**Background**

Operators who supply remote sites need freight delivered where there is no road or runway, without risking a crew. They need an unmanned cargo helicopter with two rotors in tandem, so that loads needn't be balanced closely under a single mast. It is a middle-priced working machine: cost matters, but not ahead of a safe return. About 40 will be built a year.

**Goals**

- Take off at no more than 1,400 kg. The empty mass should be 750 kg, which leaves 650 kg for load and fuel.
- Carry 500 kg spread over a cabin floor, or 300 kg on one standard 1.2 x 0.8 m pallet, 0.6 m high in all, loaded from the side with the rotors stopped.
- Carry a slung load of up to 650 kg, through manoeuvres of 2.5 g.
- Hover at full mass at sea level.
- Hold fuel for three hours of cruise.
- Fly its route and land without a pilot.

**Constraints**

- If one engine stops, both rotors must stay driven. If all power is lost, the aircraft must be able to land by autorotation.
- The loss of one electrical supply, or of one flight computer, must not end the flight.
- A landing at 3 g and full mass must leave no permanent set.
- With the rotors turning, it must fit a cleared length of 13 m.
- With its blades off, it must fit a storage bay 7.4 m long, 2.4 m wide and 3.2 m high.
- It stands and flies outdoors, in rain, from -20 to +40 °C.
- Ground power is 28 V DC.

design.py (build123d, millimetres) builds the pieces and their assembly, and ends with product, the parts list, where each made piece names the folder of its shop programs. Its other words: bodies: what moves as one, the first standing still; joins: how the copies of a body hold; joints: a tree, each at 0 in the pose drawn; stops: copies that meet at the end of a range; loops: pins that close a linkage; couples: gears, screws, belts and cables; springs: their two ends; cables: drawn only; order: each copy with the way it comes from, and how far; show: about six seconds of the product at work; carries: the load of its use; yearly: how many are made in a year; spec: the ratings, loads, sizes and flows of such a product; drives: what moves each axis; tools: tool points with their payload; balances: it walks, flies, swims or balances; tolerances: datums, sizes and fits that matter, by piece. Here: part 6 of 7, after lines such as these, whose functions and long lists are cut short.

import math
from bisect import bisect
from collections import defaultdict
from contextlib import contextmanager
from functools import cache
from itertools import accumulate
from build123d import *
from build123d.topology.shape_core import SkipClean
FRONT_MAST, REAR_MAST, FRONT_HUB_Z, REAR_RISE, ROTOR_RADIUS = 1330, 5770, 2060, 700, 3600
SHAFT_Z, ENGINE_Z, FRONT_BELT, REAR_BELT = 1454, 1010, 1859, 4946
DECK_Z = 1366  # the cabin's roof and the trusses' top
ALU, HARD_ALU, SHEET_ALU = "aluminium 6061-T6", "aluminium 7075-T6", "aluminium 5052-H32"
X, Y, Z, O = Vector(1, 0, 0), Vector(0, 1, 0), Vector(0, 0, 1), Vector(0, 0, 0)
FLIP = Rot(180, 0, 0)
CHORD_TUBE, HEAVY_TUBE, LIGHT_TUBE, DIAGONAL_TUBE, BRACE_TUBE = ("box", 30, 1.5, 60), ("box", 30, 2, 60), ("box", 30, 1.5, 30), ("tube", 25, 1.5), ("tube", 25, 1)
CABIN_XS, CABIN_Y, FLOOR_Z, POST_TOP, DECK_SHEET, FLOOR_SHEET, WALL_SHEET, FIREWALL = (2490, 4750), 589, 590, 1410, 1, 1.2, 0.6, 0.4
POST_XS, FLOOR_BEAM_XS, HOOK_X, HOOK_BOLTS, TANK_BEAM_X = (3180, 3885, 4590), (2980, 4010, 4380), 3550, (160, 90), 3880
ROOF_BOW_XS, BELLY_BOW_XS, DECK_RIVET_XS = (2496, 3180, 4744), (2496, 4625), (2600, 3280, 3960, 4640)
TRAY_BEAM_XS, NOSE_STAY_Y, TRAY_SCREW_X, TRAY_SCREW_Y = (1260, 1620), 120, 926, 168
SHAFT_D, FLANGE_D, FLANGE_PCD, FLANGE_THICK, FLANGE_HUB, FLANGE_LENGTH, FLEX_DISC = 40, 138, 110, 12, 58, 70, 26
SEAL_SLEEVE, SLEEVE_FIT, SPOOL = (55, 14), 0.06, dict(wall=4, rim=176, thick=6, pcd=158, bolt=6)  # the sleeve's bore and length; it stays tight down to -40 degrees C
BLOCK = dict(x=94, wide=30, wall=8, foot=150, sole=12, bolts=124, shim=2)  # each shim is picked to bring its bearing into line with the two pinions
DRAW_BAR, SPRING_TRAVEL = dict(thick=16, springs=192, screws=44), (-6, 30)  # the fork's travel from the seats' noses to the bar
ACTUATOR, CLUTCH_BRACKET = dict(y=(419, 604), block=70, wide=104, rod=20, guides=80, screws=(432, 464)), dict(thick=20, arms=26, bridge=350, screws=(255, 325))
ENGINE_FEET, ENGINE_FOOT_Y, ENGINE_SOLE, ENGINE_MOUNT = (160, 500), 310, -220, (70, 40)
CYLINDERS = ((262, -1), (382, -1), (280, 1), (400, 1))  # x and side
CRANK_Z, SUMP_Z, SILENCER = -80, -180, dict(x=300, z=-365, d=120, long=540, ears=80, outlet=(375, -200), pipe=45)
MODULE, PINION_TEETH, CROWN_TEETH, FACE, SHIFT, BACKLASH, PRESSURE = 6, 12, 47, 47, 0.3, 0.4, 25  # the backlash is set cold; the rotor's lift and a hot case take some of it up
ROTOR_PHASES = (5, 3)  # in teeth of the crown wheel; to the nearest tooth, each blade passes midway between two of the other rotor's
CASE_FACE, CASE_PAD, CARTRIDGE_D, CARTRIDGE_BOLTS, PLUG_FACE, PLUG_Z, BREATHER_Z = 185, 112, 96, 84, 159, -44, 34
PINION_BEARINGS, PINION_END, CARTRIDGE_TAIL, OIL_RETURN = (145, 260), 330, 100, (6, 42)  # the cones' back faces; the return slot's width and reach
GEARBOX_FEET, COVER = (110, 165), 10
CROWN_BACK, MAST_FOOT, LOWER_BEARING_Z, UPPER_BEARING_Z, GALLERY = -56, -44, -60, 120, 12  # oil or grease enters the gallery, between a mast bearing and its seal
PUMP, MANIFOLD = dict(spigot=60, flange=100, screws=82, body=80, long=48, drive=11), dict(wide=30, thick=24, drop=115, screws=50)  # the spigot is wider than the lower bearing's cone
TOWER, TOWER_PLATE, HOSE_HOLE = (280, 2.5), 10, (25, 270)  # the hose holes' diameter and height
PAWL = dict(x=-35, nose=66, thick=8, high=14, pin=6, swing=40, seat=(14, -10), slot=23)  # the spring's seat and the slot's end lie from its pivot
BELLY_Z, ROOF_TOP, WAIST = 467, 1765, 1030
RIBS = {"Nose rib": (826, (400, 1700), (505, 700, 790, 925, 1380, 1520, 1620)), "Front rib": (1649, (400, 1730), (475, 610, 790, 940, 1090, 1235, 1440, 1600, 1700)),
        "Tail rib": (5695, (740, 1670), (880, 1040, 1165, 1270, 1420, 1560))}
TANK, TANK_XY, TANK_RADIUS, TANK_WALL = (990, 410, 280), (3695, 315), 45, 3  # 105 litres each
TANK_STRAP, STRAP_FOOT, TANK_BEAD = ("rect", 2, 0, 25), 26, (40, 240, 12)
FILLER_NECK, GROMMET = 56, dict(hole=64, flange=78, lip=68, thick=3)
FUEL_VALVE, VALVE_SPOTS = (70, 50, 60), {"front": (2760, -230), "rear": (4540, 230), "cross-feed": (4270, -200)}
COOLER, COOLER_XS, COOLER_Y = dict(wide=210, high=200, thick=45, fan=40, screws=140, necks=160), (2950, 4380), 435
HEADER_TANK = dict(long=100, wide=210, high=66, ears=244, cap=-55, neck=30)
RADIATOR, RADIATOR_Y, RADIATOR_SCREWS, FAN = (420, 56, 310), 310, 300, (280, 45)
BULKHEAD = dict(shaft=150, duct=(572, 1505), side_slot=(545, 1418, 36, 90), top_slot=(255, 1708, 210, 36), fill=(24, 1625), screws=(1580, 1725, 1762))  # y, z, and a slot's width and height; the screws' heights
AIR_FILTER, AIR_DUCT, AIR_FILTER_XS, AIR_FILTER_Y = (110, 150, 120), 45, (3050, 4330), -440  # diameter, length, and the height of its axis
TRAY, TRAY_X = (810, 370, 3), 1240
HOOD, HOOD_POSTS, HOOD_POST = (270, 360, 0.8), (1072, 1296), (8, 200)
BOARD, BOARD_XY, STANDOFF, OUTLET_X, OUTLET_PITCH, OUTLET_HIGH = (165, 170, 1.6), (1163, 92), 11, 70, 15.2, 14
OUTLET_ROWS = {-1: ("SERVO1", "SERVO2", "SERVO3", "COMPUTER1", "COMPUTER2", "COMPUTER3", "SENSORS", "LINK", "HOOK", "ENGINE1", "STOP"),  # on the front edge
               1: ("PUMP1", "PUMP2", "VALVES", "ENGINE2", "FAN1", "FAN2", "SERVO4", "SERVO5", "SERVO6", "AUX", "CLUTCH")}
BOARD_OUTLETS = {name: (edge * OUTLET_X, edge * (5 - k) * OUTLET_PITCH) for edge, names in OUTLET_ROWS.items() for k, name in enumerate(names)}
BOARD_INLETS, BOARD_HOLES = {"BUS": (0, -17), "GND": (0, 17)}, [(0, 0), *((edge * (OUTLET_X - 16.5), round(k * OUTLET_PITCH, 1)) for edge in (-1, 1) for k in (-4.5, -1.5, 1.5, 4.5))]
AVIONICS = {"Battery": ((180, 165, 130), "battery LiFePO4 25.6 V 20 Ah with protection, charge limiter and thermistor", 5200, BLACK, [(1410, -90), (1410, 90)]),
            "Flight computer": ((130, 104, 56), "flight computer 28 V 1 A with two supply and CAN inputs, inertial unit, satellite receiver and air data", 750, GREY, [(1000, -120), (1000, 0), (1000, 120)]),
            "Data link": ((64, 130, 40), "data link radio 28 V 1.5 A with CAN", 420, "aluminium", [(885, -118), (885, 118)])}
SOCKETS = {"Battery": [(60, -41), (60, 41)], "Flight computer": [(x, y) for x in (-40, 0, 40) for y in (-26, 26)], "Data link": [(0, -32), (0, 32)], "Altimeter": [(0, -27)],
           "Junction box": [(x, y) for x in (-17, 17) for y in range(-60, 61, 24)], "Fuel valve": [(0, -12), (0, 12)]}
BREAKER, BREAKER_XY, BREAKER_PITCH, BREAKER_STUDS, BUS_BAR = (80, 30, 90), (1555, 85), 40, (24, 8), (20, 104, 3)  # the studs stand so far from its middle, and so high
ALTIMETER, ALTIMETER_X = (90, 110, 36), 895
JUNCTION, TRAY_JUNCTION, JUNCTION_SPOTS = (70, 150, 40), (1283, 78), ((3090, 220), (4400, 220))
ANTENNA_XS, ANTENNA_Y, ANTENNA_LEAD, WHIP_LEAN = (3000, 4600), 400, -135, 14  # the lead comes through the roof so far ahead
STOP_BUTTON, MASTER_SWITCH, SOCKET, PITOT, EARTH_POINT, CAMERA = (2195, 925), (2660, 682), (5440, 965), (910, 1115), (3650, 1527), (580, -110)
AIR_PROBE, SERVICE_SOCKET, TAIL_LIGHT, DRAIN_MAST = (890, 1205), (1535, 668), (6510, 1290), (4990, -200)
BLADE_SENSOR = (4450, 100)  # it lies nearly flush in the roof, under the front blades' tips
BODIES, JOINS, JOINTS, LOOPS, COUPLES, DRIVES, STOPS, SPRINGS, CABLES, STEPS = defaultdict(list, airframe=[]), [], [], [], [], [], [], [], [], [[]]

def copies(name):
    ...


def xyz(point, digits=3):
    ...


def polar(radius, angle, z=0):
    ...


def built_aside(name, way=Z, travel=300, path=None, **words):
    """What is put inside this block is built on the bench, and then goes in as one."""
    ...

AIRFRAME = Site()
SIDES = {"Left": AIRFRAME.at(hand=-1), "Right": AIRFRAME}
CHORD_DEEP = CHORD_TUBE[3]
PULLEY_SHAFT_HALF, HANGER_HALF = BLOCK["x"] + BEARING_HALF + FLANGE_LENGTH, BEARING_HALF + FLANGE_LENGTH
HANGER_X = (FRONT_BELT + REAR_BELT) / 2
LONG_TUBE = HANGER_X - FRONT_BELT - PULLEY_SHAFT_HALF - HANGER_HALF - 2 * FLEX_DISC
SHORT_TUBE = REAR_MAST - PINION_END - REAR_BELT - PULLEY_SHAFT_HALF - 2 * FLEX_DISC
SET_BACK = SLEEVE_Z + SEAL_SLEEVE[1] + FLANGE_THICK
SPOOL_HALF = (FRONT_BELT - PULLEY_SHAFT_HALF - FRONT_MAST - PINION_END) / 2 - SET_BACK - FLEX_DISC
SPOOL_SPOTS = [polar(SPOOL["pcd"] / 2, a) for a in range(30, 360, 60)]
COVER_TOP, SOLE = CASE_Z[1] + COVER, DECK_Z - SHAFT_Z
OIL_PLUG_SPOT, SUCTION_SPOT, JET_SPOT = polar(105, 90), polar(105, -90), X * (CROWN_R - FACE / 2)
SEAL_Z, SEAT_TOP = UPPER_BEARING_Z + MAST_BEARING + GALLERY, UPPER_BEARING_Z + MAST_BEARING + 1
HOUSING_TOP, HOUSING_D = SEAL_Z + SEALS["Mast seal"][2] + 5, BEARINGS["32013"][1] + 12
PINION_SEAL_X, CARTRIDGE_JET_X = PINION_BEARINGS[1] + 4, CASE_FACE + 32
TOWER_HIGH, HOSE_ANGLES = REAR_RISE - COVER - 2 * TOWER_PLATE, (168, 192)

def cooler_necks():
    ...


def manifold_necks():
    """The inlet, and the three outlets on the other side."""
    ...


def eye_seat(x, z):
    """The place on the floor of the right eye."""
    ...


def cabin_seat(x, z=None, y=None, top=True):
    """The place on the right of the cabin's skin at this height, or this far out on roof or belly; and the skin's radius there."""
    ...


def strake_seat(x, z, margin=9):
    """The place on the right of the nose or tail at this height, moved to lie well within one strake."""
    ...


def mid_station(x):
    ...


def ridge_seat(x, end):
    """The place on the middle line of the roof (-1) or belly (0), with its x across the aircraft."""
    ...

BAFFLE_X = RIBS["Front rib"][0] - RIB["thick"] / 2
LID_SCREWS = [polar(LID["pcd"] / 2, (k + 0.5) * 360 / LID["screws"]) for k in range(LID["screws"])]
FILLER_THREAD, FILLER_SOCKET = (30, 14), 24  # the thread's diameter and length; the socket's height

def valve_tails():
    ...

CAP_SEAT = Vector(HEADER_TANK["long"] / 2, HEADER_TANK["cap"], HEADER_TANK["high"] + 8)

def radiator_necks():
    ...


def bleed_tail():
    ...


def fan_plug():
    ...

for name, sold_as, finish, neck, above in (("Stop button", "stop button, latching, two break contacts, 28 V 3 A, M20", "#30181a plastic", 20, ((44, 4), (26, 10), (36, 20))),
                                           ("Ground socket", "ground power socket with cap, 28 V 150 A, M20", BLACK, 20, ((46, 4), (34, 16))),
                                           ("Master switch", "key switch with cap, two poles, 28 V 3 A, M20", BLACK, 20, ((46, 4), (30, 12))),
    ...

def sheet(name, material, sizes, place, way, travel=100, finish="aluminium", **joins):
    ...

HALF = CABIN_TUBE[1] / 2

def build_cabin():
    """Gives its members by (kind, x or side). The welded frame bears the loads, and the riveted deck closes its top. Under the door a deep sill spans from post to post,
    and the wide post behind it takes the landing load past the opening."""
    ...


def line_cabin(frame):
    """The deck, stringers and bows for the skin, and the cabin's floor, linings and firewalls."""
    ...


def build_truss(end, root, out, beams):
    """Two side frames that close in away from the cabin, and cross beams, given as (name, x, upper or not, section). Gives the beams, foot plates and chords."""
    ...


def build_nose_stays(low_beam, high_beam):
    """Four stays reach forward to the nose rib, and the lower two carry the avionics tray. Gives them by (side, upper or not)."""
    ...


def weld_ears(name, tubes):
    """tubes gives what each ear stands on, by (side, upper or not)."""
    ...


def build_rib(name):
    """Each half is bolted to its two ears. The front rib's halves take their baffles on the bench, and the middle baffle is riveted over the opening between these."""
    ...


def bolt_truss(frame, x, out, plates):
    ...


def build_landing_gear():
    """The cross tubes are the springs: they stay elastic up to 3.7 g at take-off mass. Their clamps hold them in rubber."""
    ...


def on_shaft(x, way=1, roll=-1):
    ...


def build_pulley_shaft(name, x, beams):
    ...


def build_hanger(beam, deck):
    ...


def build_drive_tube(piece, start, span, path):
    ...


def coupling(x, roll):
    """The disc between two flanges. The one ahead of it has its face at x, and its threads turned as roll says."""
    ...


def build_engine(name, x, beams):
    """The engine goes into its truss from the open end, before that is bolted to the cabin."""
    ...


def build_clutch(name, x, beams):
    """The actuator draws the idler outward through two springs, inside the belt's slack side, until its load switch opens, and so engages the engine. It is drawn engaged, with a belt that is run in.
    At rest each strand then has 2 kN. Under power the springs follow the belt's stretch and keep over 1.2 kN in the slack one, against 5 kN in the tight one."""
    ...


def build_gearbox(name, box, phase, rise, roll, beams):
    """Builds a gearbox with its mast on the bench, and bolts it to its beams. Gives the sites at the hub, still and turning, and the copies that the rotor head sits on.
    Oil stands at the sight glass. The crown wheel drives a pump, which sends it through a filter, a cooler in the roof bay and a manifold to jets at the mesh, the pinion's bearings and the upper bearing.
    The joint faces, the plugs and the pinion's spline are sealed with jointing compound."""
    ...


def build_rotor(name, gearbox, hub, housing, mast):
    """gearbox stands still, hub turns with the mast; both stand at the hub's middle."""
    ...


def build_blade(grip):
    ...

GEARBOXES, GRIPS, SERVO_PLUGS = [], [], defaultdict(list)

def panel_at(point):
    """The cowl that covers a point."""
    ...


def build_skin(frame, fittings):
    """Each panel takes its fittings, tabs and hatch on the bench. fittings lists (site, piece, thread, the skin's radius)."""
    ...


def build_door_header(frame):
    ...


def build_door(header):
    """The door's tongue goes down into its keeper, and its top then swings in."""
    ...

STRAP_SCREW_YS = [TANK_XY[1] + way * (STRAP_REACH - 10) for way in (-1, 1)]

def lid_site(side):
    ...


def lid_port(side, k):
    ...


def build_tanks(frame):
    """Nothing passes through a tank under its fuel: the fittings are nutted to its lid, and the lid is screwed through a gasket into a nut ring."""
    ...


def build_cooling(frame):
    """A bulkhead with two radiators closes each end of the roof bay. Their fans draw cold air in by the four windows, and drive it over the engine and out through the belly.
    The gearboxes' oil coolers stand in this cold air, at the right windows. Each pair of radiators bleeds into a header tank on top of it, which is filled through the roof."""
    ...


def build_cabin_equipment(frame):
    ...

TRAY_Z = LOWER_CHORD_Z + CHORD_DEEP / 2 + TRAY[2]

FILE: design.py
def build_avionics(beams, rails):
    under = TRAY_Z - TRAY[2]
    with built_aside("avionics", path=[Z * 5, X * -900]):
        tray = sheet("Avionics tray", SHEET_ALU, TRAY, Pos(TRAY_X, 0, under), Z)
        for side in SIDES.values():
            board = AIRFRAME.at(Pos(side.point(*BOARD_XY, under)))
            for x, y in BOARD_HOLES:
                board.hole(tray, (x, y, 0), Z, 4.2, TRAY[2])
                board.put("Standoff", Pos(x, y, 0), -Z, 15, same_step="if alike", press=tray)
            board.put("Fuse board", Pos(0, 0, STANDOFF))
            for x, y in BOARD_HOLES:
                board.screw(3, 6, (x, y, STANDOFF + BOARD[2]), button=True)
            box = side.put("Junction box", Pos(*TRAY_JUNCTION, TRAY_Z))
            for across in (-45, 45):
                side.screw(5, 12, (TRAY_JUNCTION[0], TRAY_JUNCTION[1] + across, under), -Z, tray, box, TRAY[2], button=True)
            spots = [Vector(*BREAKER_XY, under) + Y * k * BREAKER_PITCH for k in (-1, 0, 1)]
            breakers = [side.put("Breaker", Pos(spot + Z * TRAY[2]), same_step="if alike") for spot in spots]
            pad = Vector(BREAKER_STUDS[0], 0, TRAY[2] + BREAKER[2] + BREAKER_STUDS[1])
            bar = sheet("Bus bar", "copper", (*BUS_BAR, 3), Pos(side.point(spots[1] + pad)), Z, finish="copper")
            for spot, breaker in zip(spots, breakers):
                side.screw(6, 12, spot + pad + Z * BUS_BAR[2], Z, bar, breaker, BUS_BAR[2], button=True)
                for way in (-1, 1):
                    side.screw(5, 10, spot + X * way * BREAKER_STUDS[0], -Z, tray, breaker, TRAY[2], button=True)
            for x in HOOD_POSTS:
                side.put("Hood post", Pos(x, TRAY_SCREW_Y, TRAY_Z))
                side.screw(4, 10, (x, TRAY_SCREW_Y, under), -Z, tray, grip=TRAY[2], button=True)
        for name, ((long, wide, _), *_, spots) in AVIONICS.items():
            for x, y in spots:
                box = AIRFRAME.put(name, Pos(x, y, TRAY_Z))
                for way in (-1, 1):
                    AIRFRAME.screw(5, 10, (x + way * (long / 2 - 14), y + way * (wide / 2 - 14), under), -Z, tray, box, TRAY[2], button=True)
        altimeter = AIRFRAME.put("Altimeter", Pos(ALTIMETER_X, 0, under) * FLIP, -Z)
        for y in (-40, 40):
            AIRFRAME.screw(5, 10, (ALTIMETER_X + y / 2, y, TRAY_Z), Z, tray, altimeter, TRAY[2], button=True)
    spots = [(x, side * TRAY_SCREW_Y, beam) for x, beam in zip(TRAY_BEAM_XS, beams) for side in (-1, 1)] + [(TRAY_SCREW_X, side * NOSE_STAY_Y, rail) for side, rail in zip((-1, 1), rails)]
    for x, y, tube in spots:
        AIRFRAME.tube_screw(4, 12, (x, y, TRAY_Z), Z, tray, tube, TRAY[2], then=[Z * 230, X * -900])
    # The hood keeps the rain that comes in round the mast off the boards
    hood = sheet("Rain hood", SHEET_ALU, HOOD, Pos(sum(HOOD_POSTS) / 2, 0, TRAY_Z + HOOD_POST[1]), -X, 600)
    for side in SIDES.values():
        for x in HOOD_POSTS:
            side.screw(4, 8, (x, TRAY_SCREW_Y, TRAY_Z + HOOD_POST[1] + HOOD[2]), Z, hood, grip=HOOD[2], button=True, then=[Z * 30, X * -900])


def skin_fittings():
    left, right = SIDES.values()
    on_cabin = [(left, "Stop button", 20, cabin_seat(*STOP_BUTTON)), (left, "Static port", 10, cabin_seat(2455, 645)), (left, "Beacon", 10, cabin_seat(2605, y=580, top=False)),
                (right, "Master switch", 20, cabin_seat(*MASTER_SWITCH)), (right, "Static port", 10, cabin_seat(2400, 645)), (left, "Earth point", 10, cabin_seat(*EARTH_POINT)),
                (right, "Belly antenna", 10, cabin_seat(2720, y=450, top=False)), (left, "Blade sensor", 10, cabin_seat(BLADE_SENSOR[0], y=BLADE_SENSOR[1])),
                (left, "Drain valve", 10, cabin_seat(3965, y=570, top=False)), *((side, "Roof antenna", 10, cabin_seat(x, y=ANTENNA_Y)) for side in (left, right) for x in ANTENNA_XS)]
    fittings = [(side.at(seat), piece, d, radius) for side, piece, d, (seat, radius) in on_cabin]
    whip, radius = cabin_seat(4510, y=530, top=False)
    fittings += [(left.at(whip).at(Rot(0, 0, 180)), "Whip antenna", 10, radius), (right.at(strake_seat(mid_station(1307), 505, 12)), "Whip antenna"),
                 (left.at(strake_seat(*SOCKET, 20)), "Ground socket", 20), (right.at(eye_seat(*PITOT)), "Pitot tube"), (right.at(eye_seat(*AIR_PROBE)), "Air probe"),
                 (right.at(strake_seat(mid_station(SERVICE_SOCKET[0]), SERVICE_SOCKET[1], 20)), "Service socket", 20), (right.at(strake_seat(mid_station(TAIL_LIGHT[0]), TAIL_LIGHT[1], 20)), "Tail light"),
                 (AIRFRAME.at(ridge_seat(mid_station(DRAIN_MAST[0]), 0) * Pos(DRAIN_MAST[1], 0, 0)), "Drain mast"),
                 (AIRFRAME.at(ridge_seat(mid_station(CAMERA[0]), 0) * Pos(CAMERA[1], 0, 0)), "Camera")]
    for site, piece, *_ in fittings:
        NECKS[piece].append(site)
    return fittings


def pierce_roof():
    """Each tank's filler neck is screwed in through a grommet in the roof, each header tank's cap through a hole, and the antennas' leads come out of it."""
    for (label, side), piece in zip(SIDES.items(), ("Filler", "Flush filler")):
        at = lid_port(side.hand, 0) + Z * FILLER_SOCKET
        seat = side.at(cabin_seat(at.X, y=abs(at.Y))[0])
        seat.hole(f"{label} roof-1", Z * 5, -Z, GROMMET["hole"], 12)
        seat.put("Neck grommet", travel=15)
        AIRFRAME.put(piece, Pos(at), travel=120)
    for site in HEADER_TANKS:
        site.hole(panel_at(site.point(CAP_SEAT)), CAP_SEAT, Z, HEADER_TANK["neck"] + 17, 30)
        site.put("Coolant cap", Pos(CAP_SEAT), travel=40)
    for site in NECKS["Roof antenna"]:
        site.hole(panel_at(site.point(O)), (ANTENNA_LEAD, 0, 3), -Z, 8, 7)


def cable(d, *points, finish="black rubber"):
    """A cable or hose that runs straight between these points of the airframe, and rounds the corners at three diameters or more. Where it crosses the baffles it gets a hole, with room for a grommet."""
    points, through = [Vector(p) for p in points], []
    for k, (a, b) in enumerate(zip(points, points[1:])):
        way, cut = (b - a).normalized(), min(40 + 4 * d, (b - a).length / (2 if 0 < k < len(points) - 2 else 1))
        ends = [a + way * cut * (k > 0), b - way * cut * (k < len(points) - 2)]
        if (a.X - BAFFLE_X) * (b.X - BAFFLE_X) < 0:
            at = a + way * (BAFFLE_X - a.X) / way.X
            for name in ("Left" if at.Y < 0 else "Right", "Middle"):
                AIRFRAME.hole(f"{name} baffle-1", at - X * 2, X, 2 * math.ceil(d / 2 / abs(way.X)) + 5, 3)
        through += [["airframe", xyz(p, 1), xyz(way)] for p in ends[(ends[1] - ends[0]).length < (10 if k else 2):]]
    CABLES.append({"d": d, "finish": finish, "through": through})


def on_side(side, *points):
    return [Vector(x, side * y, z) for x, y, z in points]


def rising(at, rise):
    return [at, at + Z * rise]


def terminal(side, name, rise=110):
    x, y = (BOARD_OUTLETS | BOARD_INLETS)[name]
    return rising(Vector(BOARD_XY[0] + x, side * BOARD_XY[1] + y, TRAY_Z - TRAY[2] + STANDOFF + BOARD[2] + OUTLET_HIGH), rise)


def socket(name, unit, k, rise=60):
    (_, _, high), *_, spots = AVIONICS[name]
    return rising(Vector(*spots[unit], TRAY_Z + high + 12) + Vector(SOCKETS[name][k]), rise)


def junction(side, box, k, rise=70):
    x, y = (a + b for a, b in zip(box, SOCKETS["Junction box"][k]))
    return rising(Vector(x, side * y, (TRAY_Z if box == TRAY_JUNCTION else DECK_Z) + JUNCTION[2] + 12), rise)


def breaker(side, k, pole, rise=70):
    """The feeder's stud (-1), the control plug (0) or the bus bar (1) on one of a side's three breakers."""
    return rising(Vector(BREAKER_XY[0] + pole * BREAKER_STUDS[0], side * (BREAKER_XY[1] + (k - 1) * BREAKER_PITCH), TRAY_Z + BREAKER[2] + BREAKER_STUDS[1] * (1 + abs(pole)) - 2 * (pole > 0)), rise)


def neck(piece, k=0, d=10, run=30):
    return [NECKS[piece][k].point(0, 0, -1.6 * d - more) for more in (run, 0)]


def on_engine(k, x, y, z):
    return Vector((FRONT_BELT, REAR_BELT)[k] + x, y, ENGINE_Z + z)


def over_front_truss(side, lane):
    """From the avionics, along the top chord and through the front bulkhead. Three lanes lie one above the other."""
    y, z = BULKHEAD["side_slot"][0], BULKHEAD["side_slot"][1] + 26 * (lane - 1)
    return on_side(side, (1370 + 26 * lane, 190, 990), (1370 + 26 * lane, 345, 1040), (1520, 392, z), (2300, y, z), (2700, y, z))


def through_top_slot(side, end, lane):
    """From the roof bay into an engine's bay, in one of eleven lanes."""
    (y, z, _, _), bow = BULKHEAD["top_slot"], ROOF_BOW_XS[-end]
    return on_side(side, *((bow + (2 * end - 1) * along, y + 18 * (lane - 5), z) for along in (-170, 110)))


def through_baffle(y, z):
    """From the nose into the front engine's bay."""
    return [Vector(BAFFLE_X + along, y, z) for along in (-45, 45)]


def under_floor(side, y, lane=0):
    return through_baffle(side * (170 - 18 * lane), 965) + on_side(side, (1700, 240, 690), (1760, 400, 645), (1950, y, 620), (2400, y, 540))


def valve_top(name, at, rise):
    return rising(Vector(*VALVE_SPOTS[name], DECK_Z) + at, rise)


def to_servo(mast_x, plug, start, k):
    mast, angle = X * mast_x, math.degrees(math.atan2(plug.Y, plug.X - mast_x))
    swing = (angle - start + 180) % 360 - 180
    return [*(mast + polar(235, start + swing * share / 3, plug.Z - 48 + 9 * k) for share in range(4 if abs(swing) > 30 else 1)), Vector(plug.X, plug.Y, plug.Z - 42), plug]


def lay_power():
    """Bus A's loom runs along the left side of the deck, and bus B's along the right, each through three junction boxes.
    Looms and hoses are clipped to the frame every 150 mm; the clips aren't drawn"""
    (fore, aft), red, (slot_y, slot_z, _, _) = JUNCTION_SPOTS, "red rubber", BULKHEAD["side_slot"]
    earths = {(k, side): on_engine(k, ENGINE_FEET[0], side * ENGINE_FOOT_Y, ENGINE_SOLE - ENGINE_MOUNT[1] - CHORD_DEEP - 10) for k in (0, 1) for side in (-1, 1)}
    for bank, side in enumerate((-1, 1)):
        cable(12, *socket("Battery", bank, bank), *breaker(side, 0, -1, 96)[::-1], finish=red)
        cable(12, *breaker(side, 1, 1, 130), *on_side(side, (1400, 20, 987), (1340, 20, 925)), *terminal(side, "BUS", 148)[::-1], finish=red)
        cable(12, *socket("Battery", bank, 1 - bank, 45), *terminal(side, "GND", 153)[::-1])
        cable(12, *socket("Battery", bank, 1 - bank, 45), *through_baffle(side * 215, 930), (1700, side * 250, 640), *rising(earths[0, side], -45)[::-1])
        foot = on_engine(bank, ENGINE_FEET[0], -ENGINE_FOOT_Y, ENGINE_SOLE + 30)
        cable(10, *rising(foot, 35), foot + Vector(-70, 0, 35), earths[bank, -1] + Vector(-70, 0, -35), *rising(earths[bank, -1], -35)[::-1], finish="tin")
        for k, name in enumerate(OUTLET_ROWS[1][:10 + bank]):
            plug = (k + 2, 4 - k)[bank] % 6 if k < 6 else k  # not the nearest socket, so that the lead has room to turn
            cable(8, *terminal(side, name, 68 + 8 * k), *junction(side, TRAY_JUNCTION, plug, 40 + 8 * k)[::-1])
        cable(18, *junction(side, TRAY_JUNCTION, 11, 120), *over_front_truss(side, 0)[:-1], *on_side(side, (2800, slot_y, slot_z - 26), (2800, 330, 1480)), *junction(side, fore, 5)[::-1])
        cable(18, *junction(side, fore, 11, 100), *on_side(side, (3160, 420, 1500), (3160, slot_y, slot_z - 26), (4220, slot_y, slot_z - 26), (4220, 330, 1440)), *junction(side, aft, 5, 90)[::-1])
        for k, (front, rear) in enumerate(zip(SERVO_PLUGS["front"], SERVO_PLUGS["rear"])):
            lane = side * (20 + 25 * k)
            cable(8, *terminal(side, OUTLET_ROWS[-1][k], 143), (1025, lane, 925), (1040, lane, 1300), *to_servo(FRONT_MAST, front[bank], 180 - 8 * side, k + 3 * bank))
            angle = 180 - side * (32 + 5 * k)
            cable(8, *junction(side, aft, 6 + k, 290), *through_top_slot(side, 1, k + 1), *(X * REAR_MAST + polar(r, angle, z) for r, z in ((260, 1708), (200, 1950), (200, 2120))),
                  *to_servo(REAR_MAST, rear[bank], angle, k + 3 * bank))
        for k, box in enumerate(JUNCTION_SPOTS):
            site = RADIATORS[2 * k + bank]
            cable(6, *junction(side, box, (1, 9)[k], 103), site.point(fan_plug() - Y * 70), site.point(fan_plug()))
            pump = rising(lid_port(2 * k - 1, 1) + Vector(0, 7 * side, 28), 30 + 12 * bank)[::-1]
            cable(5, *junction(side, fore, 9 + k, 290 + 12 * bank), pump[0] + Vector(-20, 70 - 140 * k), *pump)
        for name, box, k in (("front", fore, 3), ("cross-feed", aft, 0), ("rear", aft, 3)):
            cable(5, *junction(side, box, k, 130 + 12 * bank), *valve_top(name, Vector(*SOCKETS["Fuel valve"][bank], FUEL_VALVE[2] + 12), 110 + 12 * bank)[::-1])
        for unit in range(3):
            cable(6, *terminal(side, f"COMPUTER{unit + 1}", 93 + 8 * unit), *socket("Flight computer", unit, 4 + bank, 48 + 8 * unit)[::-1])
        cable(6, *terminal(side, "LINK", 128), *socket("Data link", bank, 1 - bank, 100)[::-1])
        cable(5, *terminal(side, "STOP", 163), (1130, -260 - 15 * bank, 930 + 15 * bank), (1900, -520, 925 + 15 * bank), *neck("Stop button", d=20))
        controls = [rising(on_engine(k, 330 + 20 * side, 0, 160), 70)[::-1] for k in (0, 1)]
        cable(6, *terminal(side, "ENGINE1", 163), *on_side(side, (1350, 130, 938), (1500, 130, 1100)), *through_baffle(-200 - 20 * bank, 1270), (2080, -200 - 20 * bank, 1270), *controls[0])
        cable(6, *junction(side, aft, 10, 290), *through_top_slot(side, 1, 5), (5230, side * 170, 1600), *controls[1])
        cable(6, *terminal(side, "HOOK", 153), (1340, side * 110, 935), *under_floor(side, 480), *on_side(side, (3300, 250, 490), (HOOK_X, 90, 470), (HOOK_X, 22, 470)))
        lid, strap = lid_site(side).point(LID_SCREWS[4] + Z * 5), Vector(HANGER_X, side * STRAP_SCREW_YS[0], DECK_Z + TANK_STRAP[1] + 3)
        cable(4, *rising(lid, 25), *rising(strap, lid.Z + 25 - strap.Z)[::-1], finish="tin")
    cable(4, *neck("Earth point")[::-1], *rising(Vector(TANK_BEAM_X, -STRAP_SCREW_YS[1], DECK_Z + TANK_STRAP[1] + 3), 120)[::-1], finish="tin")

    generators = [on_engine(k, 575, 0, CRANK_Z + 90) for k in (0, 1)]
    along_deck = lambda side: [*over_front_truss(side, 2)[2:], Vector(4900, side * slot_y, slot_z + 26)]
    cable(12, *breaker(-1, 1, -1), (1560, -240, 930), *through_baffle(-262, 900), (1800, -300, 850), (2300, -440, 850), (2440, -330, 1100), *rising(generators[0], 70)[::-1], finish=red)
    cable(12, *breaker(1, 1, -1, 110), (1450, 345, 1040), *along_deck(1), (5400, 230, 1460), (5550, 130, 1200), *rising(generators[1], 50)[::-1], finish=red)
    cable(12, *breaker(-1, 2, -1, 110), (1450, -345, 1040), *along_deck(-1), (5440, -480, 1420), (5440, -500, 1100), *neck("Ground socket", d=20), finish=red)
    cable(12, *neck("Ground socket", d=20)[::-1], (5250, -530, 800), (5200, -520, 640), *rising(earths[1, -1], -45)[::-1])
    cable(12, *breaker(-1, 0, 1, 90), *breaker(1, 2, -1, 88)[::-1], finish=red)
    plugs = [breaker(side, k, 0, 30) for side in (-1, 1) for k in range(3)[::side]]
    for one, two in zip(plugs, plugs[1:]):
        cable(4, *one, *two[::-1])
    cable(4, *plugs[-1], *under_floor(1, 500, 1)[:5], (2350, 560, 650), (2440, 622, 682), *neck("Master switch", d=20, run=14))

    clutches = [Vector(x, ACTUATOR["y"][1] + 10, (SHAFT_Z + ENGINE_Z) / 2) for x in (FRONT_BELT, REAR_BELT)]
    fans = [[Vector(x, COOLER_Y - COOLER["thick"] / 2 - COOLER["fan"] - run, DECK_Z + COOLER["high"] / 2) for run in (40, 0)] for x in COOLER_XS]
    cable(5, *terminal(-1, "CLUTCH", 150), (1350, 60, 935), (1500, 200, 1000), *through_baffle(480, 1080), *(clutches[0] + Vector(x, 25, 0) for x in (-90, 0)), clutches[0])
    cable(5, *junction(1, aft, 11, 290), *through_top_slot(1, 1, 6), (4860, 600, 1500), *(clutches[1] + Vector(x, 25, 0) for x in (-70, 0)), clutches[1])
    cable(5, *junction(-1, fore, 6, 170), (COOLER_XS[0], 200, 1588), *fans[0])
    cable(5, *junction(1, aft, 4, 48), *fans[1])
    cable(5, *junction(-1, fore, 0, 150), *over_front_truss(-1, 1)[:2:-1], (2250, -460, 1410), (2330, -470, 1250), (2400, -480, 640), (2420, -490, 540), *neck("Beacon"))
    cable(4, *junction(1, aft, 1, 290), *through_top_slot(1, 1, 4), (5600, 300, 1600), (6100, 250, 1450), *neck("Tail light"))
    cable(5, *terminal(-1, "SENSORS", 140), (990, 200, 930), (950, 400, 1080), *neck("Pitot tube"))
    altimeter = Vector(ALTIMETER_X, -SOCKETS["Altimeter"][0][1], TRAY_Z - TRAY[2] - ALTIMETER[2] - 12)
    cable(5, *terminal(1, "SENSORS", 140), (790, 30, 915), (790, 30, 660), *rising(altimeter, -40)[::-1])
    cable(5, *terminal(1, "SENSORS", 130), (760, -20, 905), *neck("Camera", run=60))


def lay_signals():
    (fore, aft), blue, computer = JUNCTION_SPOTS, "blue rubber", "Flight computer"
    for bank, side in enumerate((-1, 1)):
        cable(10, *socket(computer, 2 * bank, 2 + bank, 100), *on_side(side, (1020, 250, 990), (1390, 345, 1040)), *over_front_truss(side, 1)[2:],
              *on_side(side, (2770, BULKHEAD["side_slot"][0], BULKHEAD["side_slot"][1]), (2770, 300, 1500)), *junction(side, fore, 4, 90)[::-1])
        for k, box in enumerate(JUNCTION_SPOTS):
            site = NECKS["Roof antenna"][2 * bank + k]
            cable(5, *junction(side, box, 2, 200), *(site.point(x, 0, z) for x, z in ((ANTENNA_LEAD, -70), (ANTENNA_LEAD, 70), (-45, 70), (-45, 44))), finish=blue)
        cable(6, *socket(computer, 2 * bank, 3 - bank, 110), *on_side(side, (1020, 260, 900), (1300, 330, 820), (1900, 520, 820), (2150, 580, 660)), *neck("Static port", bank), finish=blue)
    pickups, sensors = ([[box.point(at + way * run) for run in (50, 0)] for box, _ in GEARBOXES] for at, way in ((Vector(0, PLUG_FACE + 30, PLUG_Z), Y), (Vector(PUMP["flange"] / 2, 0, SOLE - 30), X - Z)))
    cable(4, *socket(computer, 1, 3, 110), (1040, 170, 1250), (1130, 200, 1410), *pickups[0])
    cable(4, *socket(computer, 1, 2, 180), (1400, -30, 1010), *sensors[0])
    cable(4, *junction(-1, aft, 11, 290), *through_top_slot(-1, 1, 6), (5550, -250, 1560), *pickups[1])
    cable(4, *junction(-1, aft, 1, 290), *through_top_slot(-1, 1, 4), (5560, -200, 1500), (5560, -120, 1260), *sensors[1])
    cable(5, *socket("Data link", 0, 0, 90), (900, -300, 880), (1350, -340, 800), (1550, -400, 640), *under_floor(-1, 470)[4:], (2900, -470, 497), (3700, -470, 497), (4380, -480, 540), *neck("Whip antenna", 0))
    cable(5, *socket("Data link", 1, 1, 90), (900, 300, 880), (1250, 400, 700), *neck("Whip antenna", 1))
    cable(5, *socket(computer, 2, 0, 90), (980, 280, 890), (1350, 340, 800), (1550, 400, 640), *under_floor(1, 450)[4:], *neck("Belly antenna"))
    cable(6, *socket(computer, 2, 1), (960, 330, 930), *neck("Pitot tube"), finish=blue)
    cable(4, *socket(computer, 0, 1, 120), (940, 300, 1100), *neck("Air probe"))
    cable(5, *socket(computer, 1, 0, 70), (760, -40, 880), *neck("Camera", run=60))
    cable(5, *socket(computer, 1, 1, 70), (1000, 300, 890), (1400, 520, 760), *neck("Service socket", d=20))
    cable(4, *junction(-1, aft, 4, 200), *neck("Blade sensor"))


def lay_hoses():
    blue, red = "blue rubber", "red rubber"
    for k, (side, name) in enumerate(((-1, "front"), (1, "rear"))):
        vent, filler, pump, tails = lid_port(side, 2) + Z * 24, lid_port(side, 0) + Z * 60, lid_port(side, 1) + Z * 16, valve_tails()[::side]
        toward = Vector(vent.X - filler.X, vent.Y - filler.Y).normalized()
        cable(8, *rising(vent, 36), filler + toward * FILLER_NECK / 2, finish=blue)
        cable(10, pump - Y * side * 17, pump - Y * side * 85, Vector(TANK_XY[0] + side * 560, side * 205, pump.Z), *valve_top(name, tails[0], 150)[::-1], finish=blue)
        cable(10, pump + X * 17, Vector(TANK_XY[0] + 530, pump.Y, pump.Z + 4), *valve_top("cross-feed", valve_tails()[k], 170)[::-1], finish=blue)
        cable(10, *valve_top(name, tails[1], 262), *through_top_slot(side, k, 0), *([on_engine(0, 480, -130, 500)], [on_engine(1, 200, 130, 600), on_engine(1, 260, 110, 300)])[k],
              *rising(on_engine(k, (520, 260)[k], 0, 160), 50)[::-1], finish=blue)
        tank, fill = HEADER_TANKS[k], BULKHEAD["fill"][1]
        cable(16, *rising(tank.point(70, 0, 0), fill - DECK_Z - RADIATOR[2]), Vector(tank.point(-110, 0, 0).X + 250 * k, 0, fill), *rising(on_engine(k, 430, -125, 150), 330)[::-1], finish=red)
        for bank, flank in enumerate((-1, 1)):
            site = RADIATORS[2 * k + bank]
            tail, inlet = site.point(bleed_tail()), tank.point(HEADER_TANK["long"], 0, HEADER_TANK["high"] - 14) + Y * flank * 70
            cable(6, tail, tail - X * side * 70, Vector(inlet.X - side * 45, flank * 130, tail.Z + 5), inlet - X * side * 45, inlet, finish=red)
            for n, start in enumerate(sorted((site.point(at) for at in radiator_necks()), key=lambda p: abs(p.Y))):
                head = on_engine(k, CYLINDERS[2 * bank + (n, 1 - n)[k]][0], flank * 272, CRANK_Z + 70)
                cable(25, start, start + X * side * (90, 290)[k], Vector(head.X, flank * 345, 1500), Vector(head.X, flank * 335, 1130), *rising(head, 50)[::-1], finish=red)
        (y, z), bow, box = BULKHEAD["duct"], ROOF_BOW_XS[-k], on_engine(k, 550, -200, -140)
        mouth = Vector(AIR_FILTER_XS[k] + side * (AIR_FILTER[1] / 2 + 25), AIR_FILTER_Y, DECK_Z + AIR_FILTER[2])
        down = [(2365, -270, 1460)] if side < 0 else [(5350, -500, 1505), (5500, -470, 1200)]
        cable(AIR_DUCT, mouth, mouth + X * side * 65, (bow - side * (150, 120)[k], -y, z), (bow + side * (160, 90)[k], -y, z), *down, box - Y * 170, box, finish=red)

    cable(8, *rising(on_engine(1, 200, -60, SUMP_Z), -190), *neck("Drain mast", run=60))
    for end, (rise, (box, manifold)) in enumerate(zip((0, REAR_RISE), GEARBOXES)):
        half, (inlet, *outlets) = PUMP["flange"] / 2, ([manifold.point(at + X * math.copysign(run, at.X)) for run in (0, 45)] for at in manifold_necks())
        cable(12, box.point(SUCTION_SPOT + Vector(0, 8, SOLE - 12)), box.point(0, -half, SOLE - 30))
        outlet = [box.point(x, y, SOLE + z) for x, y, z in ((0, half, -30), (0, half + 45, -30), (0, 140, -130))]
        for lane, start, cooler_neck in zip((8, 9), (outlet, [*inlet, inlet[1] - Z * 90]), cooler_necks()[::1 - 2 * end]):
            slot, y = through_top_slot(1, end, lane)[::-1], 200 + 25 * (lane - 8)
            run = [(5580, y - 60, 1190 + 20 * (9 - lane)), (5585, y - 60, 1560), (5300, slot[0].Y, slot[0].Z)] if end else [(1480, y, 1200), *through_baffle(y, 1250), (1715, y, 1690)]
            cable(12, *start, *run, *slot, *rising(Vector(COOLER_XS[end], COOLER_Y, DECK_Z) + cooler_neck, 90)[::-1])
        jets = [(JET_SPOT + Z * (COVER_TOP + 18), Z), (Vector(HOUSING_D / 2 + 18, 0, SEAL_Z - GALLERY / 2), X), (Vector(CARTRIDGE_JET_X, 0, CARTRIDGE_TAIL / 2 + 18), Z)]
        for k, (outlet, (jet, way)) in enumerate(zip(outlets, jets)):
            run = [polar(222, -134, -165), polar(215, -136, -60)]
            if rise and k < 2:
                run += [polar(r, HOSE_ANGLES[k], z + COVER_TOP + TOWER_PLATE) for r, z in ((230, 120), (230, HOSE_HOLE[1]), (90, HOSE_HOLE[1]))] + [polar(90, 90 - 180 * k, 280), Vector(105, 0, 220)]
            else:
                run += [polar(205 + 12 * k, a, 45) for a in (-120, -80, -40)] + [polar(205, -22, 130)]
            cable(8, *outlet, *(box.point(p) for p in (*run, jet + way * 30, jet)))


RADIATORS, HEADER_TANKS, NECKS = [], [], defaultdict(list)


# ================================================================ The whole aircraft, in its order of assembly
FRAME = build_cabin()
line_cabin(FRAME)
HEADER = build_door_header(FRAME)
build_landing_gear()
HEADS = []

for end, mast_x, belt_x, cabin_x, out, phase in zip(("front", "rear"), (FRONT_MAST, REAR_MAST), (FRONT_BELT, REAR_BELT), CABIN_XS, (-1, 1), ROTOR_PHASES):
    beam_rows = [("outer gearbox", mast_x + out * GEARBOX_FEET[0], True), ("inner gearbox", mast_x - out * GEARBOX_FEET[0], True), ("fore pulley", belt_x - BLOCK["x"], True),
                 ("aft pulley", belt_x + BLOCK["x"], True), ("fore engine", belt_x + ENGINE_FEET[0], False), ("aft engine", belt_x + ENGINE_FEET[1], False)]
    beam_rows += [(f"{which} tray", x, False) for which, x in zip(("fore", "aft"), TRAY_BEAM_XS) if out < 0]
    with built_aside(f"{end} bay", X * out, 300):
        with built_aside(f"{end} truss"):
            beams, foot_plates, chords = build_truss(end, cabin_x + out * HALF, out, [(f"{end.title()} {what} beam", x, upper, LIGHT_TUBE if "tray" in what else HEAVY_TUBE if what in ("inner gearbox", "fore engine") else CHORD_TUBE) for what, x, upper in beam_rows])
            weld_ears("Front rib" if out < 0 else "Tail rib", {(side, z > WAIST): chord for (side, z), chord in chords.items()})
            if out < 0:
                stays = build_nose_stays(beams[6], beams[0])
                weld_ears("Nose rib", stays)
                TRAY_BEAMS = beams[6:], [stays[side, False] for side in (-1, 1)]
        engine, engine_pulley = build_engine(end, belt_x, beams[4:6])
    bolt_truss(FRAME, cabin_x, out, foot_plates)
    head, mesh = build_gearbox(end, AIRFRAME.at(Pos(mast_x, 0, SHAFT_Z) * Rot(0, 0, 90 + 90 * out)), phase, REAR_RISE * (out > 0), -out, beams[:2])
    shaft_pulley = build_pulley_shaft(end, belt_x, beams[2:4])
    belt = build_clutch(end, belt_x, beams[2:4])
    HEADS.append(head)
    # Both engines drive the one shaft, and either can turn both rotors; each is listed with the nearer one
    DRIVES.append({"joint": f"{end} rotor", "by": engine, "rated": 1850, "peak": 1920, "speed": 3240})  # 117 kW at 540 rpm, less 7% in belt and gears
    COUPLES.append({"follows": "sync shaft", "drive": "front rotor", "ratio": CROWN_TEETH / PINION_TEETH, "between": list(mesh[::-1])} if out < 0 else
                   {"follows": "rear rotor", "drive": "sync shaft", "ratio": -PINION_TEETH / CROWN_TEETH, "between": list(mesh)})
    COUPLES.append({"follows": f"{end} engine", "drive": "sync shaft", "between": [shaft_pulley, engine_pulley], "belt": belt})
AIRFRAME.joint("sync shaft", "hinge", "sync shaft", (HANGER_X, 0, SHAFT_Z), X)
build_hanger(FRAME["roof", HANGER_X], FRAME["Deck",])
TUBE_STARTS = (FRONT_BELT + PULLEY_SHAFT_HALF + FLEX_DISC, HANGER_X + HANGER_HALF + FLEX_DISC, REAR_BELT + PULLEY_SHAFT_HALF + FLEX_DISC)
build_drive_tube("Long drive tube", TUBE_STARTS[0], LONG_TUBE, [Y * 300, X * 1350, Z * 500])
build_drive_tube("Long drive tube", TUBE_STARTS[1], LONG_TUBE, [Y * 300, X * -150, Z * 500])
build_drive_tube("Short drive tube", TUBE_STARTS[2], SHORT_TUBE, [Z * 300])
for spot in SPOOL_SPOTS:
    on_shaft(FRONT_MAST + PINION_END + SET_BACK + FLEX_DISC + SPOOL_HALF).shear_bolt(SPOOL["bolt"], 2 * SPOOL["thick"], spot - Z * SPOOL["thick"], -Z)
for start, span in zip(TUBE_STARTS, (LONG_TUBE, LONG_TUBE, SHORT_TUBE)):
    coupling(start - FLEX_DISC, -1)
    coupling(start + span, 1)
for head in HEADS:
    build_rotor(*head)
build_tanks(FRAME)
build_cooling(FRAME)
build_cabin_equipment(FRAME)
build_avionics(*TRAY_BEAMS)
for name in RIBS:
    build_rib(name)
build_skin(FRAME, skin_fittings())
build_door(HEADER)
pierce_roof()
lay_power()
lay_signals()
lay_hoses()
for grip in GRIPS:
    build_blade(grip)


def flight(turns, front=(0, 0, 0), rear=(0, 0, 0)):
    servos = {f"{name} servo {k} stroke": stroke for name, strokes in (("front", front), ("rear", rear)) for k, stroke in enumerate(strokes, 1)}
    return {"move": {"front rotor": 360 * turns, **servos, **{f"{grip.body} pawl": PAWL["swing"] for grip in GRIPS}}, "seconds": 1, "steady": True}


SHOW = [{"move": {f"{name} {joint}": way * slack for name in ("front", "rear") for joint, way in (("clutch", -2), ("fork", 1))}, "seconds": 0.5} for slack in (SPRING_TRAVEL[1], 0)]
SHOW += [flight(0.5), flight(1, (15, 15, 15), (15, 15, 15)), flight(1.5, (5, 5, 5), (20, 20, 20)), flight(2, (13, 10, 7), (20, 10, 0)), flight(2.5)]


if __name__ == "__main__":
    assembly = Compound(children=[
        *copies("Left longeron"),  # Left longeron
        *copies("End beam"),  # End beam
        *copies("Floor beam"),  # Floor beam
        *copies("Hook beam"),  # Hook beam
        *copies("Long floor brace"),  # Long floor brace
        *copies("Floor brace"),  # Floor brace
        *copies("Fore longeron"),  # Fore longeron
        *copies("Door sill"),  # Door sill
        *copies("Door keeper"),  # Door keeper
        *copies("Aft longeron"),  # Aft longeron
        *copies("Corner post"),  # Corner post
        *copies("Post"),  # Post
        *copies("Back stay"),  # Back stay
        *copies("Upper stay"),  # Upper stay
        *copies("Fore brace"),  # Fore brace
        *copies("Aft brace"),  # Aft brace
        *copies("Upper longeron"),  # Upper longeron
        *copies("Gear strut"),  # Gear strut
        *copies("Door post"),  # Door post
        *copies("Rear door post"),  # Rear door post
        *copies("Hanger beam"),  # Hanger beam
        *copies("Tank beam"),  # Tank beam
        *copies("Fore deck rail"),  # Fore deck rail
        *copies("Aft deck rail"),  # Aft deck rail
        *copies("Deck"),  # Deck
        *copies("Rivet 4x2"),  # Rivet 4x2
        *copies("Rivet 4x2.5"),  # Rivet 4x2.5
        *copies("Left stringer"),  # Left stringer
        *copies("Rivet nut M6"),  # Rivet nut M6
        *copies("Button screw M6x16"),  # Button screw M6x16
        *copies("Front stringer"),  # Front stringer
        *copies("Rear stringer"),  # Rear stringer
        *copies("Roof bow"),  # Roof bow
        *copies("Belly bow"),  # Belly bow
        *copies("Side bow"),  # Side bow
        *copies("Floor"),  # Floor
        *copies("Rivet 4x2.2"),  # Rivet 4x2.2
        *copies("Left wall"),  # Left wall
        *copies("Rivet 4x3.1"),  # Rivet 4x3.1
        *copies("Right wall"),  # Right wall
        *copies("Rivet 4x2.6"),  # Rivet 4x2.6
        *copies("Firewall"),  # Firewall
        *copies("Rivet nut M4"),  # Rivet nut M4
        *copies("Button screw M4x10"),  # Button screw M4x10
        *copies("Door header"),  # Door header
        *copies("Cross tube"),  # Cross tube
        *copies("Rear cross tube"),  # Rear cross tube
        *copies("Skid"),  # Skid
        *copies("Skid plug"),  # Skid plug
        *copies("Saddle cheek"),  # Saddle cheek
        *copies("Alloy sleeve M8x60"),  # Alloy sleeve M8x60
        *copies("Button screw M8x80"),  # Button screw M8x80
        *copies("Lock nut M8"),  # Lock nut M8
        *copies("Wheel bracket"),  # Wheel bracket
        *copies("Bracket pin"),  # Bracket pin
        *copies("Clamp liner"),  # Clamp liner
        *copies("Clamp block"),  # Clamp block
        *copies("Clamp cap"),  # Clamp cap
        *copies("Steel sleeve M8x40"),  # Steel sleeve M8x40
        *copies("Screw M8x160"),  # Screw M8x160
        *copies("Front chord"),  # Front chord
        *copies("Foot plate"),  # Foot plate
        *copies("Diagonal"),  # Diagonal
        *copies("End post"),  # End post
        *copies("Front outer gearbox beam"),  # Front outer gearbox beam
        *copies("Front inner gearbox beam"),  # Front inner gearbox beam
        *copies("Front fore pulley beam"),  # Front fore pulley beam
        *copies("Front aft pulley beam"),  # Front aft pulley beam
        *copies("Front fore engine beam"),  # Front fore engine beam
        *copies("Front aft engine beam"),  # Front aft engine beam
        *copies("Front fore tray beam"),  # Front fore tray beam
        *copies("Front aft tray beam"),  # Front aft tray beam
        *copies("Front outer brace"),  # Front outer brace
        *copies("Front inner brace"),  # Front inner brace
        *copies("Rib ear"),  # Rib ear
        *copies("Tray rail"),  # Tray rail
        *copies("Nose stay"),  # Nose stay
        *copies("Engine mount"),  # Engine mount
        *copies("Steel sleeve M10x60"),  # Steel sleeve M10x60
        *copies("Screw M10x75"),  # Screw M10x75
        *copies("Engine"),  # Engine
        *copies("Engine shaft"),  # Engine shaft
        *copies("Pulley"),  # Pulley
        *copies("Screw M8x20"),  # Screw M8x20
        *copies("Screw M10x35"),  # Screw M10x35
        *copies("Silencer"),  # Silencer
        *copies("Front tailpipe"),  # Front tailpipe
        *copies("Screw M8x25"),  # Screw M8x25
        *copies("Steel sleeve M10x40"),  # Steel sleeve M10x40
        *copies("Screw M10x60"),  # Screw M10x60
        *copies("Lock nut M10"),  # Lock nut M10
        *copies("Gearbox case"),  # Gearbox case
        *copies("Dowel 5x16"),  # Dowel 5x16
        *copies("Gearbox base"),  # Gearbox base
        *copies("Bearing 30208 outer"),  # Bearing 30208 outer
        *copies("Bearing 30208 inner"),  # Bearing 30208 inner
        *copies("Crown wheel"),  # Crown wheel
        *copies("Dowel 8x14"),  # Dowel 8x14
        *copies("Mast"),  # Mast
        *copies("Screw M10x25"),  # Screw M10x25
        *copies("Cartridge"),  # Cartridge
        *copies("Bearing 33208 outer"),  # Bearing 33208 outer
        *copies("Bearing 33208 inner"),  # Bearing 33208 inner
        *copies("Pinion"),  # Pinion
        *copies("Pinion spacer"),  # Pinion spacer
        *copies("Cartridge shim"),  # Cartridge shim
        *copies("Pinion seal"),  # Pinion seal
        *copies("End washer"),  # End washer
        *copies("Spool flange"),  # Spool flange
        *copies("Seal sleeve"),  # Seal sleeve
        *copies("Flex disc"),  # Flex disc
        *copies("Spool half"),  # Spool half
        *copies("Screw M10x40"),  # Screw M10x40
        *copies("Screw M12x25"),  # Screw M12x25
        *copies("Gearbox cover"),  # Gearbox cover
        *copies("Housing shim"),  # Housing shim
        *copies("Bearing 32013 outer"),  # Bearing 32013 outer
        *copies("Bearing 32013 inner"),  # Bearing 32013 inner
        *copies("Mast seal"),  # Mast seal
        *copies("Mast housing"),  # Mast housing
        *copies("Oil jet"),  # Oil jet
        *copies("Speed pickup"),  # Speed pickup
        *copies("Sight glass"),  # Sight glass
        *copies("Breather"),  # Breather
        *copies("Drain plug"),  # Drain plug
        *copies("Suction union"),  # Suction union
        *copies("Oil pump"),  # Oil pump
        *copies("Oil pump shaft"),  # Oil pump shaft
        *copies("Screw M6x20"),  # Screw M6x20
        *copies("Mast plug"),  # Mast plug
        *copies("Servo foot"),  # Servo foot
        *copies("Screw M6x16"),  # Screw M6x16
        *copies("Screw M10x85"),  # Screw M10x85
        *copies("Oil manifold"),  # Oil manifold
        *copies("Block shim"),  # Block shim
        *copies("Pulley shaft"),  # Pulley shaft
        *copies("Freewheel"),  # Freewheel
        *copies("Pulley hub"),  # Pulley hub
        *copies("Bearing 6010 outer"),  # Bearing 6010 outer
        *copies("Bearing 6010 inner"),  # Bearing 6010 inner
        *copies("Pulley spacer"),  # Pulley spacer
        *copies("Bearing block"),  # Bearing block
        *copies("Bearing 6208 outer"),  # Bearing 6208 outer
        *copies("Bearing 6208 inner"),  # Bearing 6208 inner
        *copies("Shaft flange"),  # Shaft flange
        *copies("Steel sleeve M8x60"),  # Steel sleeve M8x60
        *copies("Screw M8x85"),  # Screw M8x85
        *copies("Clutch bracket"),  # Clutch bracket
        *copies("Clutch actuator"),  # Clutch actuator
        *copies("Clutch rod"),  # Clutch rod
        *copies("Draw bar"),  # Draw bar
        *copies("Button screw M8x25"),  # Button screw M8x25
        *copies("Idler fork"),  # Idler fork
        *copies("Spring seat"),  # Spring seat
        *copies("Clutch spring"),  # Clutch spring
        *copies("Shoulder screw"),  # Shoulder screw
        *copies("Idler axle"),  # Idler axle
        *copies("Idler roller"),  # Idler roller
        *copies("Belt"),  # Belt
        *copies("Rear top chord"),  # Rear top chord
        *copies("Rear lower chord"),  # Rear lower chord
        *copies("Rear outer gearbox beam"),  # Rear outer gearbox beam
        *copies("Rear inner gearbox beam"),  # Rear inner gearbox beam
        *copies("Rear fore pulley beam"),  # Rear fore pulley beam
        *copies("Rear aft pulley beam"),  # Rear aft pulley beam
        *copies("Rear fore engine beam"),  # Rear fore engine beam
        *copies("Rear aft engine beam"),  # Rear aft engine beam
        *copies("Rear outer brace"),  # Rear outer brace
        *copies("Rear tailpipe"),  # Rear tailpipe
        *copies("Stub shaft"),  # Stub shaft
        *copies("Case lid"),  # Case lid
        *copies("Short housing"),  # Short housing
        *copies("Muff"),  # Muff
        *copies("Quill"),  # Quill
        *copies("Muff O-ring"),  # Muff O-ring
        *copies("Tower"),  # Tower
        *copies("Tower plate"),  # Tower plate
        *copies("Pylon rib"),  # Pylon rib
        *copies("Rib lug"),  # Rib lug
        *copies("Screw M8x35"),  # Screw M8x35
        *copies("Rear mast"),  # Rear mast
        *copies("Tower cover"),  # Tower cover
        *copies("Grease vent"),  # Grease vent
        *copies("Grease nipple"),  # Grease nipple
        *copies("Screw M8x40"),  # Screw M8x40
        *copies("Hanger shaft"),  # Hanger shaft
        *copies("Screw M8x70"),  # Screw M8x70
        *copies("Long drive tube"),  # Long drive tube
        *copies("Tube flange"),  # Tube flange
        *copies("Short drive tube"),  # Short drive tube
        *copies("Shear bolt M6x12"),  # Shear bolt M6x12
        *copies("Lock nut M6"),  # Lock nut M6
        *copies("Anchor collar"),  # Anchor collar
        *copies("Screw M6x35"),  # Screw M6x35
        *copies("Rotating ring"),  # Rotating ring
        *copies("Bearing 61830 outer"),  # Bearing 61830 outer
        *copies("Bearing 61830 inner"),  # Bearing 61830 inner
        *copies("Outer retainer"),  # Outer retainer
        *copies("Button screw M5x14"),  # Button screw M5x14
        *copies("Fixed ring"),  # Fixed ring
        *copies("Swash bearing ring"),  # Swash bearing ring
        *copies("Swash bearing ball"),  # Swash bearing ball
        *copies("Inner retainer"),  # Inner retainer
        *copies("Scissor arm"),  # Scissor arm
        *copies("Rod end"),  # Rod end
        *copies("Rod end ball"),  # Rod end ball
        *copies("Safety washer"),  # Safety washer
        *copies("Screw M10x45"),  # Screw M10x45
        *copies("Scissor sleeve"),  # Scissor sleeve
        *copies("Scissor plate"),  # Scissor plate
        *copies("Servo case"),  # Servo case
        *copies("Servo rod"),  # Servo rod
        *copies("Shear bolt M10x42"),  # Shear bolt M10x42
        *copies("Drive collar"),  # Drive collar
        *copies("Front droop ring"),  # Front droop ring
        *copies("Droop ring"),  # Droop ring
        *copies("Front hub"),  # Front hub
        *copies("Blade bearing"),  # Blade bearing
        *copies("Blade bearing post"),  # Blade bearing post
        *copies("Screw M8x60"),  # Screw M8x60
        *copies("Coning cap"),  # Coning cap
        *copies("Tab washer"),  # Tab washer
        *copies("Mast nut"),  # Mast nut
        *copies("Strap post"),  # Strap post
        *copies("Strap"),  # Strap
        *copies("Pitch horn"),  # Pitch horn
        *copies("Droop pawl"),  # Droop pawl
        *copies("Pawl screw"),  # Pawl screw
        *copies("Pawl spring"),  # Pawl spring
        *copies("Stop pad"),  # Stop pad
        *copies("Shear bolt M12x168"),  # Shear bolt M12x168
        *copies("Lock nut M12"),  # Lock nut M12
        *copies("Damper case"),  # Damper case
        *copies("Damper rod"),  # Damper rod
        *copies("Large washer"),  # Large washer
        *copies("Shear bolt M10x69"),  # Shear bolt M10x69
        *copies("Post spacer"),  # Post spacer
        *copies("Screw M10x80"),  # Screw M10x80
        *copies("Pitch link"),  # Pitch link
        *copies("Thin nut M10"),  # Thin nut M10
        *copies("Fine thin nut"),  # Fine thin nut
        *copies("Fine rod end"),  # Fine rod end
        *copies("Fine rod end ball"),  # Fine rod end ball
        *copies("Rear rotating ring"),  # Rear rotating ring
        *copies("Rear hub"),  # Rear hub
        *copies("Rear pitch horn"),  # Rear pitch horn
        *copies("Fuel tank"),  # Fuel tank
        *copies("Lid nut"),  # Lid nut
        *copies("Button screw M5x8"),  # Button screw M5x8
        *copies("Lid gasket"),  # Lid gasket
        *copies("Tank lid"),  # Tank lid
        *copies("Tank O-ring"),  # Tank O-ring
        *copies("Filler socket"),  # Filler socket
        *copies("Tank nut"),  # Tank nut
        *copies("Fuel pump"),  # Fuel pump
        *copies("Tank vent"),  # Tank vent
        *copies("Screw M5x16"),  # Screw M5x16
        *copies("Tank strap"),  # Tank strap
        *copies("Bulkhead"),  # Bulkhead
        *copies("Radiator"),  # Radiator
        *copies("Button screw M6x12"),  # Button screw M6x12
        *copies("Button screw M5x10"),  # Button screw M5x10
        *copies("Header tank"),  # Header tank
        *copies("Oil cooler"),  # Oil cooler
        *copies("Air filter"),  # Air filter
        *copies("Junction box"),  # Junction box
        *copies("Fuel valve"),  # Fuel valve
        *copies("Lashing ring"),  # Lashing ring
        *copies("Cargo hook"),  # Cargo hook
        *copies("Steel sleeve M10x100"),  # Steel sleeve M10x100
        *copies("Screw M10x120"),  # Screw M10x120
        *copies("Avionics tray"),  # Avionics tray
        *copies("Standoff"),  # Standoff
        *copies("Fuse board"),  # Fuse board
        *copies("Button screw M3x6"),  # Button screw M3x6
        *copies("Button screw M5x12"),  # Button screw M5x12
        *copies("Breaker"),  # Breaker
        *copies("Bus bar"),  # Bus bar
        *copies("Hood post"),  # Hood post
        *copies("Battery"),  # Battery
        *copies("Flight computer"),  # Flight computer
        *copies("Data link"),  # Data link
        *copies("Altimeter"),  # Altimeter
        *copies("Rain hood"),  # Rain hood
        *copies("Button screw M4x8"),  # Button screw M4x8
        *copies("Nose rib"),  # Nose rib
        *copies("Front rib"),  # Front rib
        *copies("Left baffle"),  # Left baffle
        *copies("Right baffle"),  # Right baffle
        *copies("Middle baffle"),  # Middle baffle
        *copies("Rivet 4x1"),  # Rivet 4x1
        *copies("Tail rib"),  # Tail rib
        *copies("Left belly"),  # Left belly
        *copies("Stop button"),  # Stop button
        *copies("Thin nut M20"),  # Thin nut M20
        *copies("Static port"),  # Static port
        *copies("Beacon"),  # Beacon
        *copies("Drain valve"),  # Drain valve
        *copies("Whip antenna"),  # Whip antenna
        *copies("Seam tab"),  # Seam tab
        *copies("Right belly"),  # Right belly
        *copies("Master switch"),  # Master switch
        *copies("Belly antenna"),  # Belly antenna
        *copies("Left roof"),  # Left roof
        *copies("Earth point"),  # Earth point
        *copies("Blade sensor"),  # Blade sensor
        *copies("Roof antenna"),  # Roof antenna
        *copies("Right roof"),  # Right roof
        *copies("Left front cowl"),  # Left front cowl
        *copies("Right front cowl"),  # Right front cowl
        *copies("Right front hatch"),  # Right front hatch
        *copies("Hatch strap"),  # Hatch strap
        *copies("Left nose"),  # Left nose
        *copies("Left warning"),  # Left warning
        *copies("Camera"),  # Camera
        *copies("Left nose hatch"),  # Left nose hatch
        *copies("Latch body"),  # Latch body
        *copies("Latch cam"),  # Latch cam
        *copies("Right nose"),  # Right nose
        *copies("Right warning"),  # Right warning
        *copies("Pitot tube"),  # Pitot tube
        *copies("Air probe"),  # Air probe
        *copies("Service socket"),  # Service socket
        *copies("Right nose hatch"),  # Right nose hatch
        *copies("Left rear cowl"),  # Left rear cowl
        *copies("Left rear hatch"),  # Left rear hatch
        *copies("Right rear cowl"),  # Right rear cowl
        *copies("Right rear hatch"),  # Right rear hatch
        *copies("Left tail"),  # Left tail
        *copies("Ground socket"),  # Ground socket
        *copies("Drain mast"),  # Drain mast
        *copies("Right tail"),  # Right tail
        *copies("Tail light"),  # Tail light
        *copies("Door rib"),  # Door rib
        *copies("Door rail"),  # Door rail
        *copies("Door stile"),  # Door stile
        *copies("Door knee"),  # Door knee
        *copies("Right door"),  # Right door
        *copies("Rivet 4x2.8"),  # Rivet 4x2.8
        *copies("Door latch body"),  # Door latch body
        *copies("Door latch cam"),  # Door latch cam
        *copies("Hinge base"),  # Hinge base
        *copies("Hinge leaf"),  # Hinge leaf
        *copies("Button screw M4x12"),  # Button screw M4x12
        *copies("Neck grommet"),  # Neck grommet
        *copies("Filler"),  # Filler
        *copies("Flush filler"),  # Flush filler
        *copies("Coolant cap"),  # Coolant cap
        *copies("Blade spar"),  # Blade spar
        *copies("Spar insert"),  # Spar insert
        *copies("Blade core"),  # Blade core
        *copies("Blade skin"),  # Blade skin
        *copies("Root rib"),  # Root rib
        *copies("Tip weight"),  # Tip weight
        *copies("Tip cap"),  # Tip cap
        *copies("Doubler"),  # Doubler
        *copies("Root spacer"),  # Root spacer
        *copies("Shear bolt M16x66"),  # Shear bolt M16x66
        *copies("Lock nut M16"),  # Lock nut M16
    ])
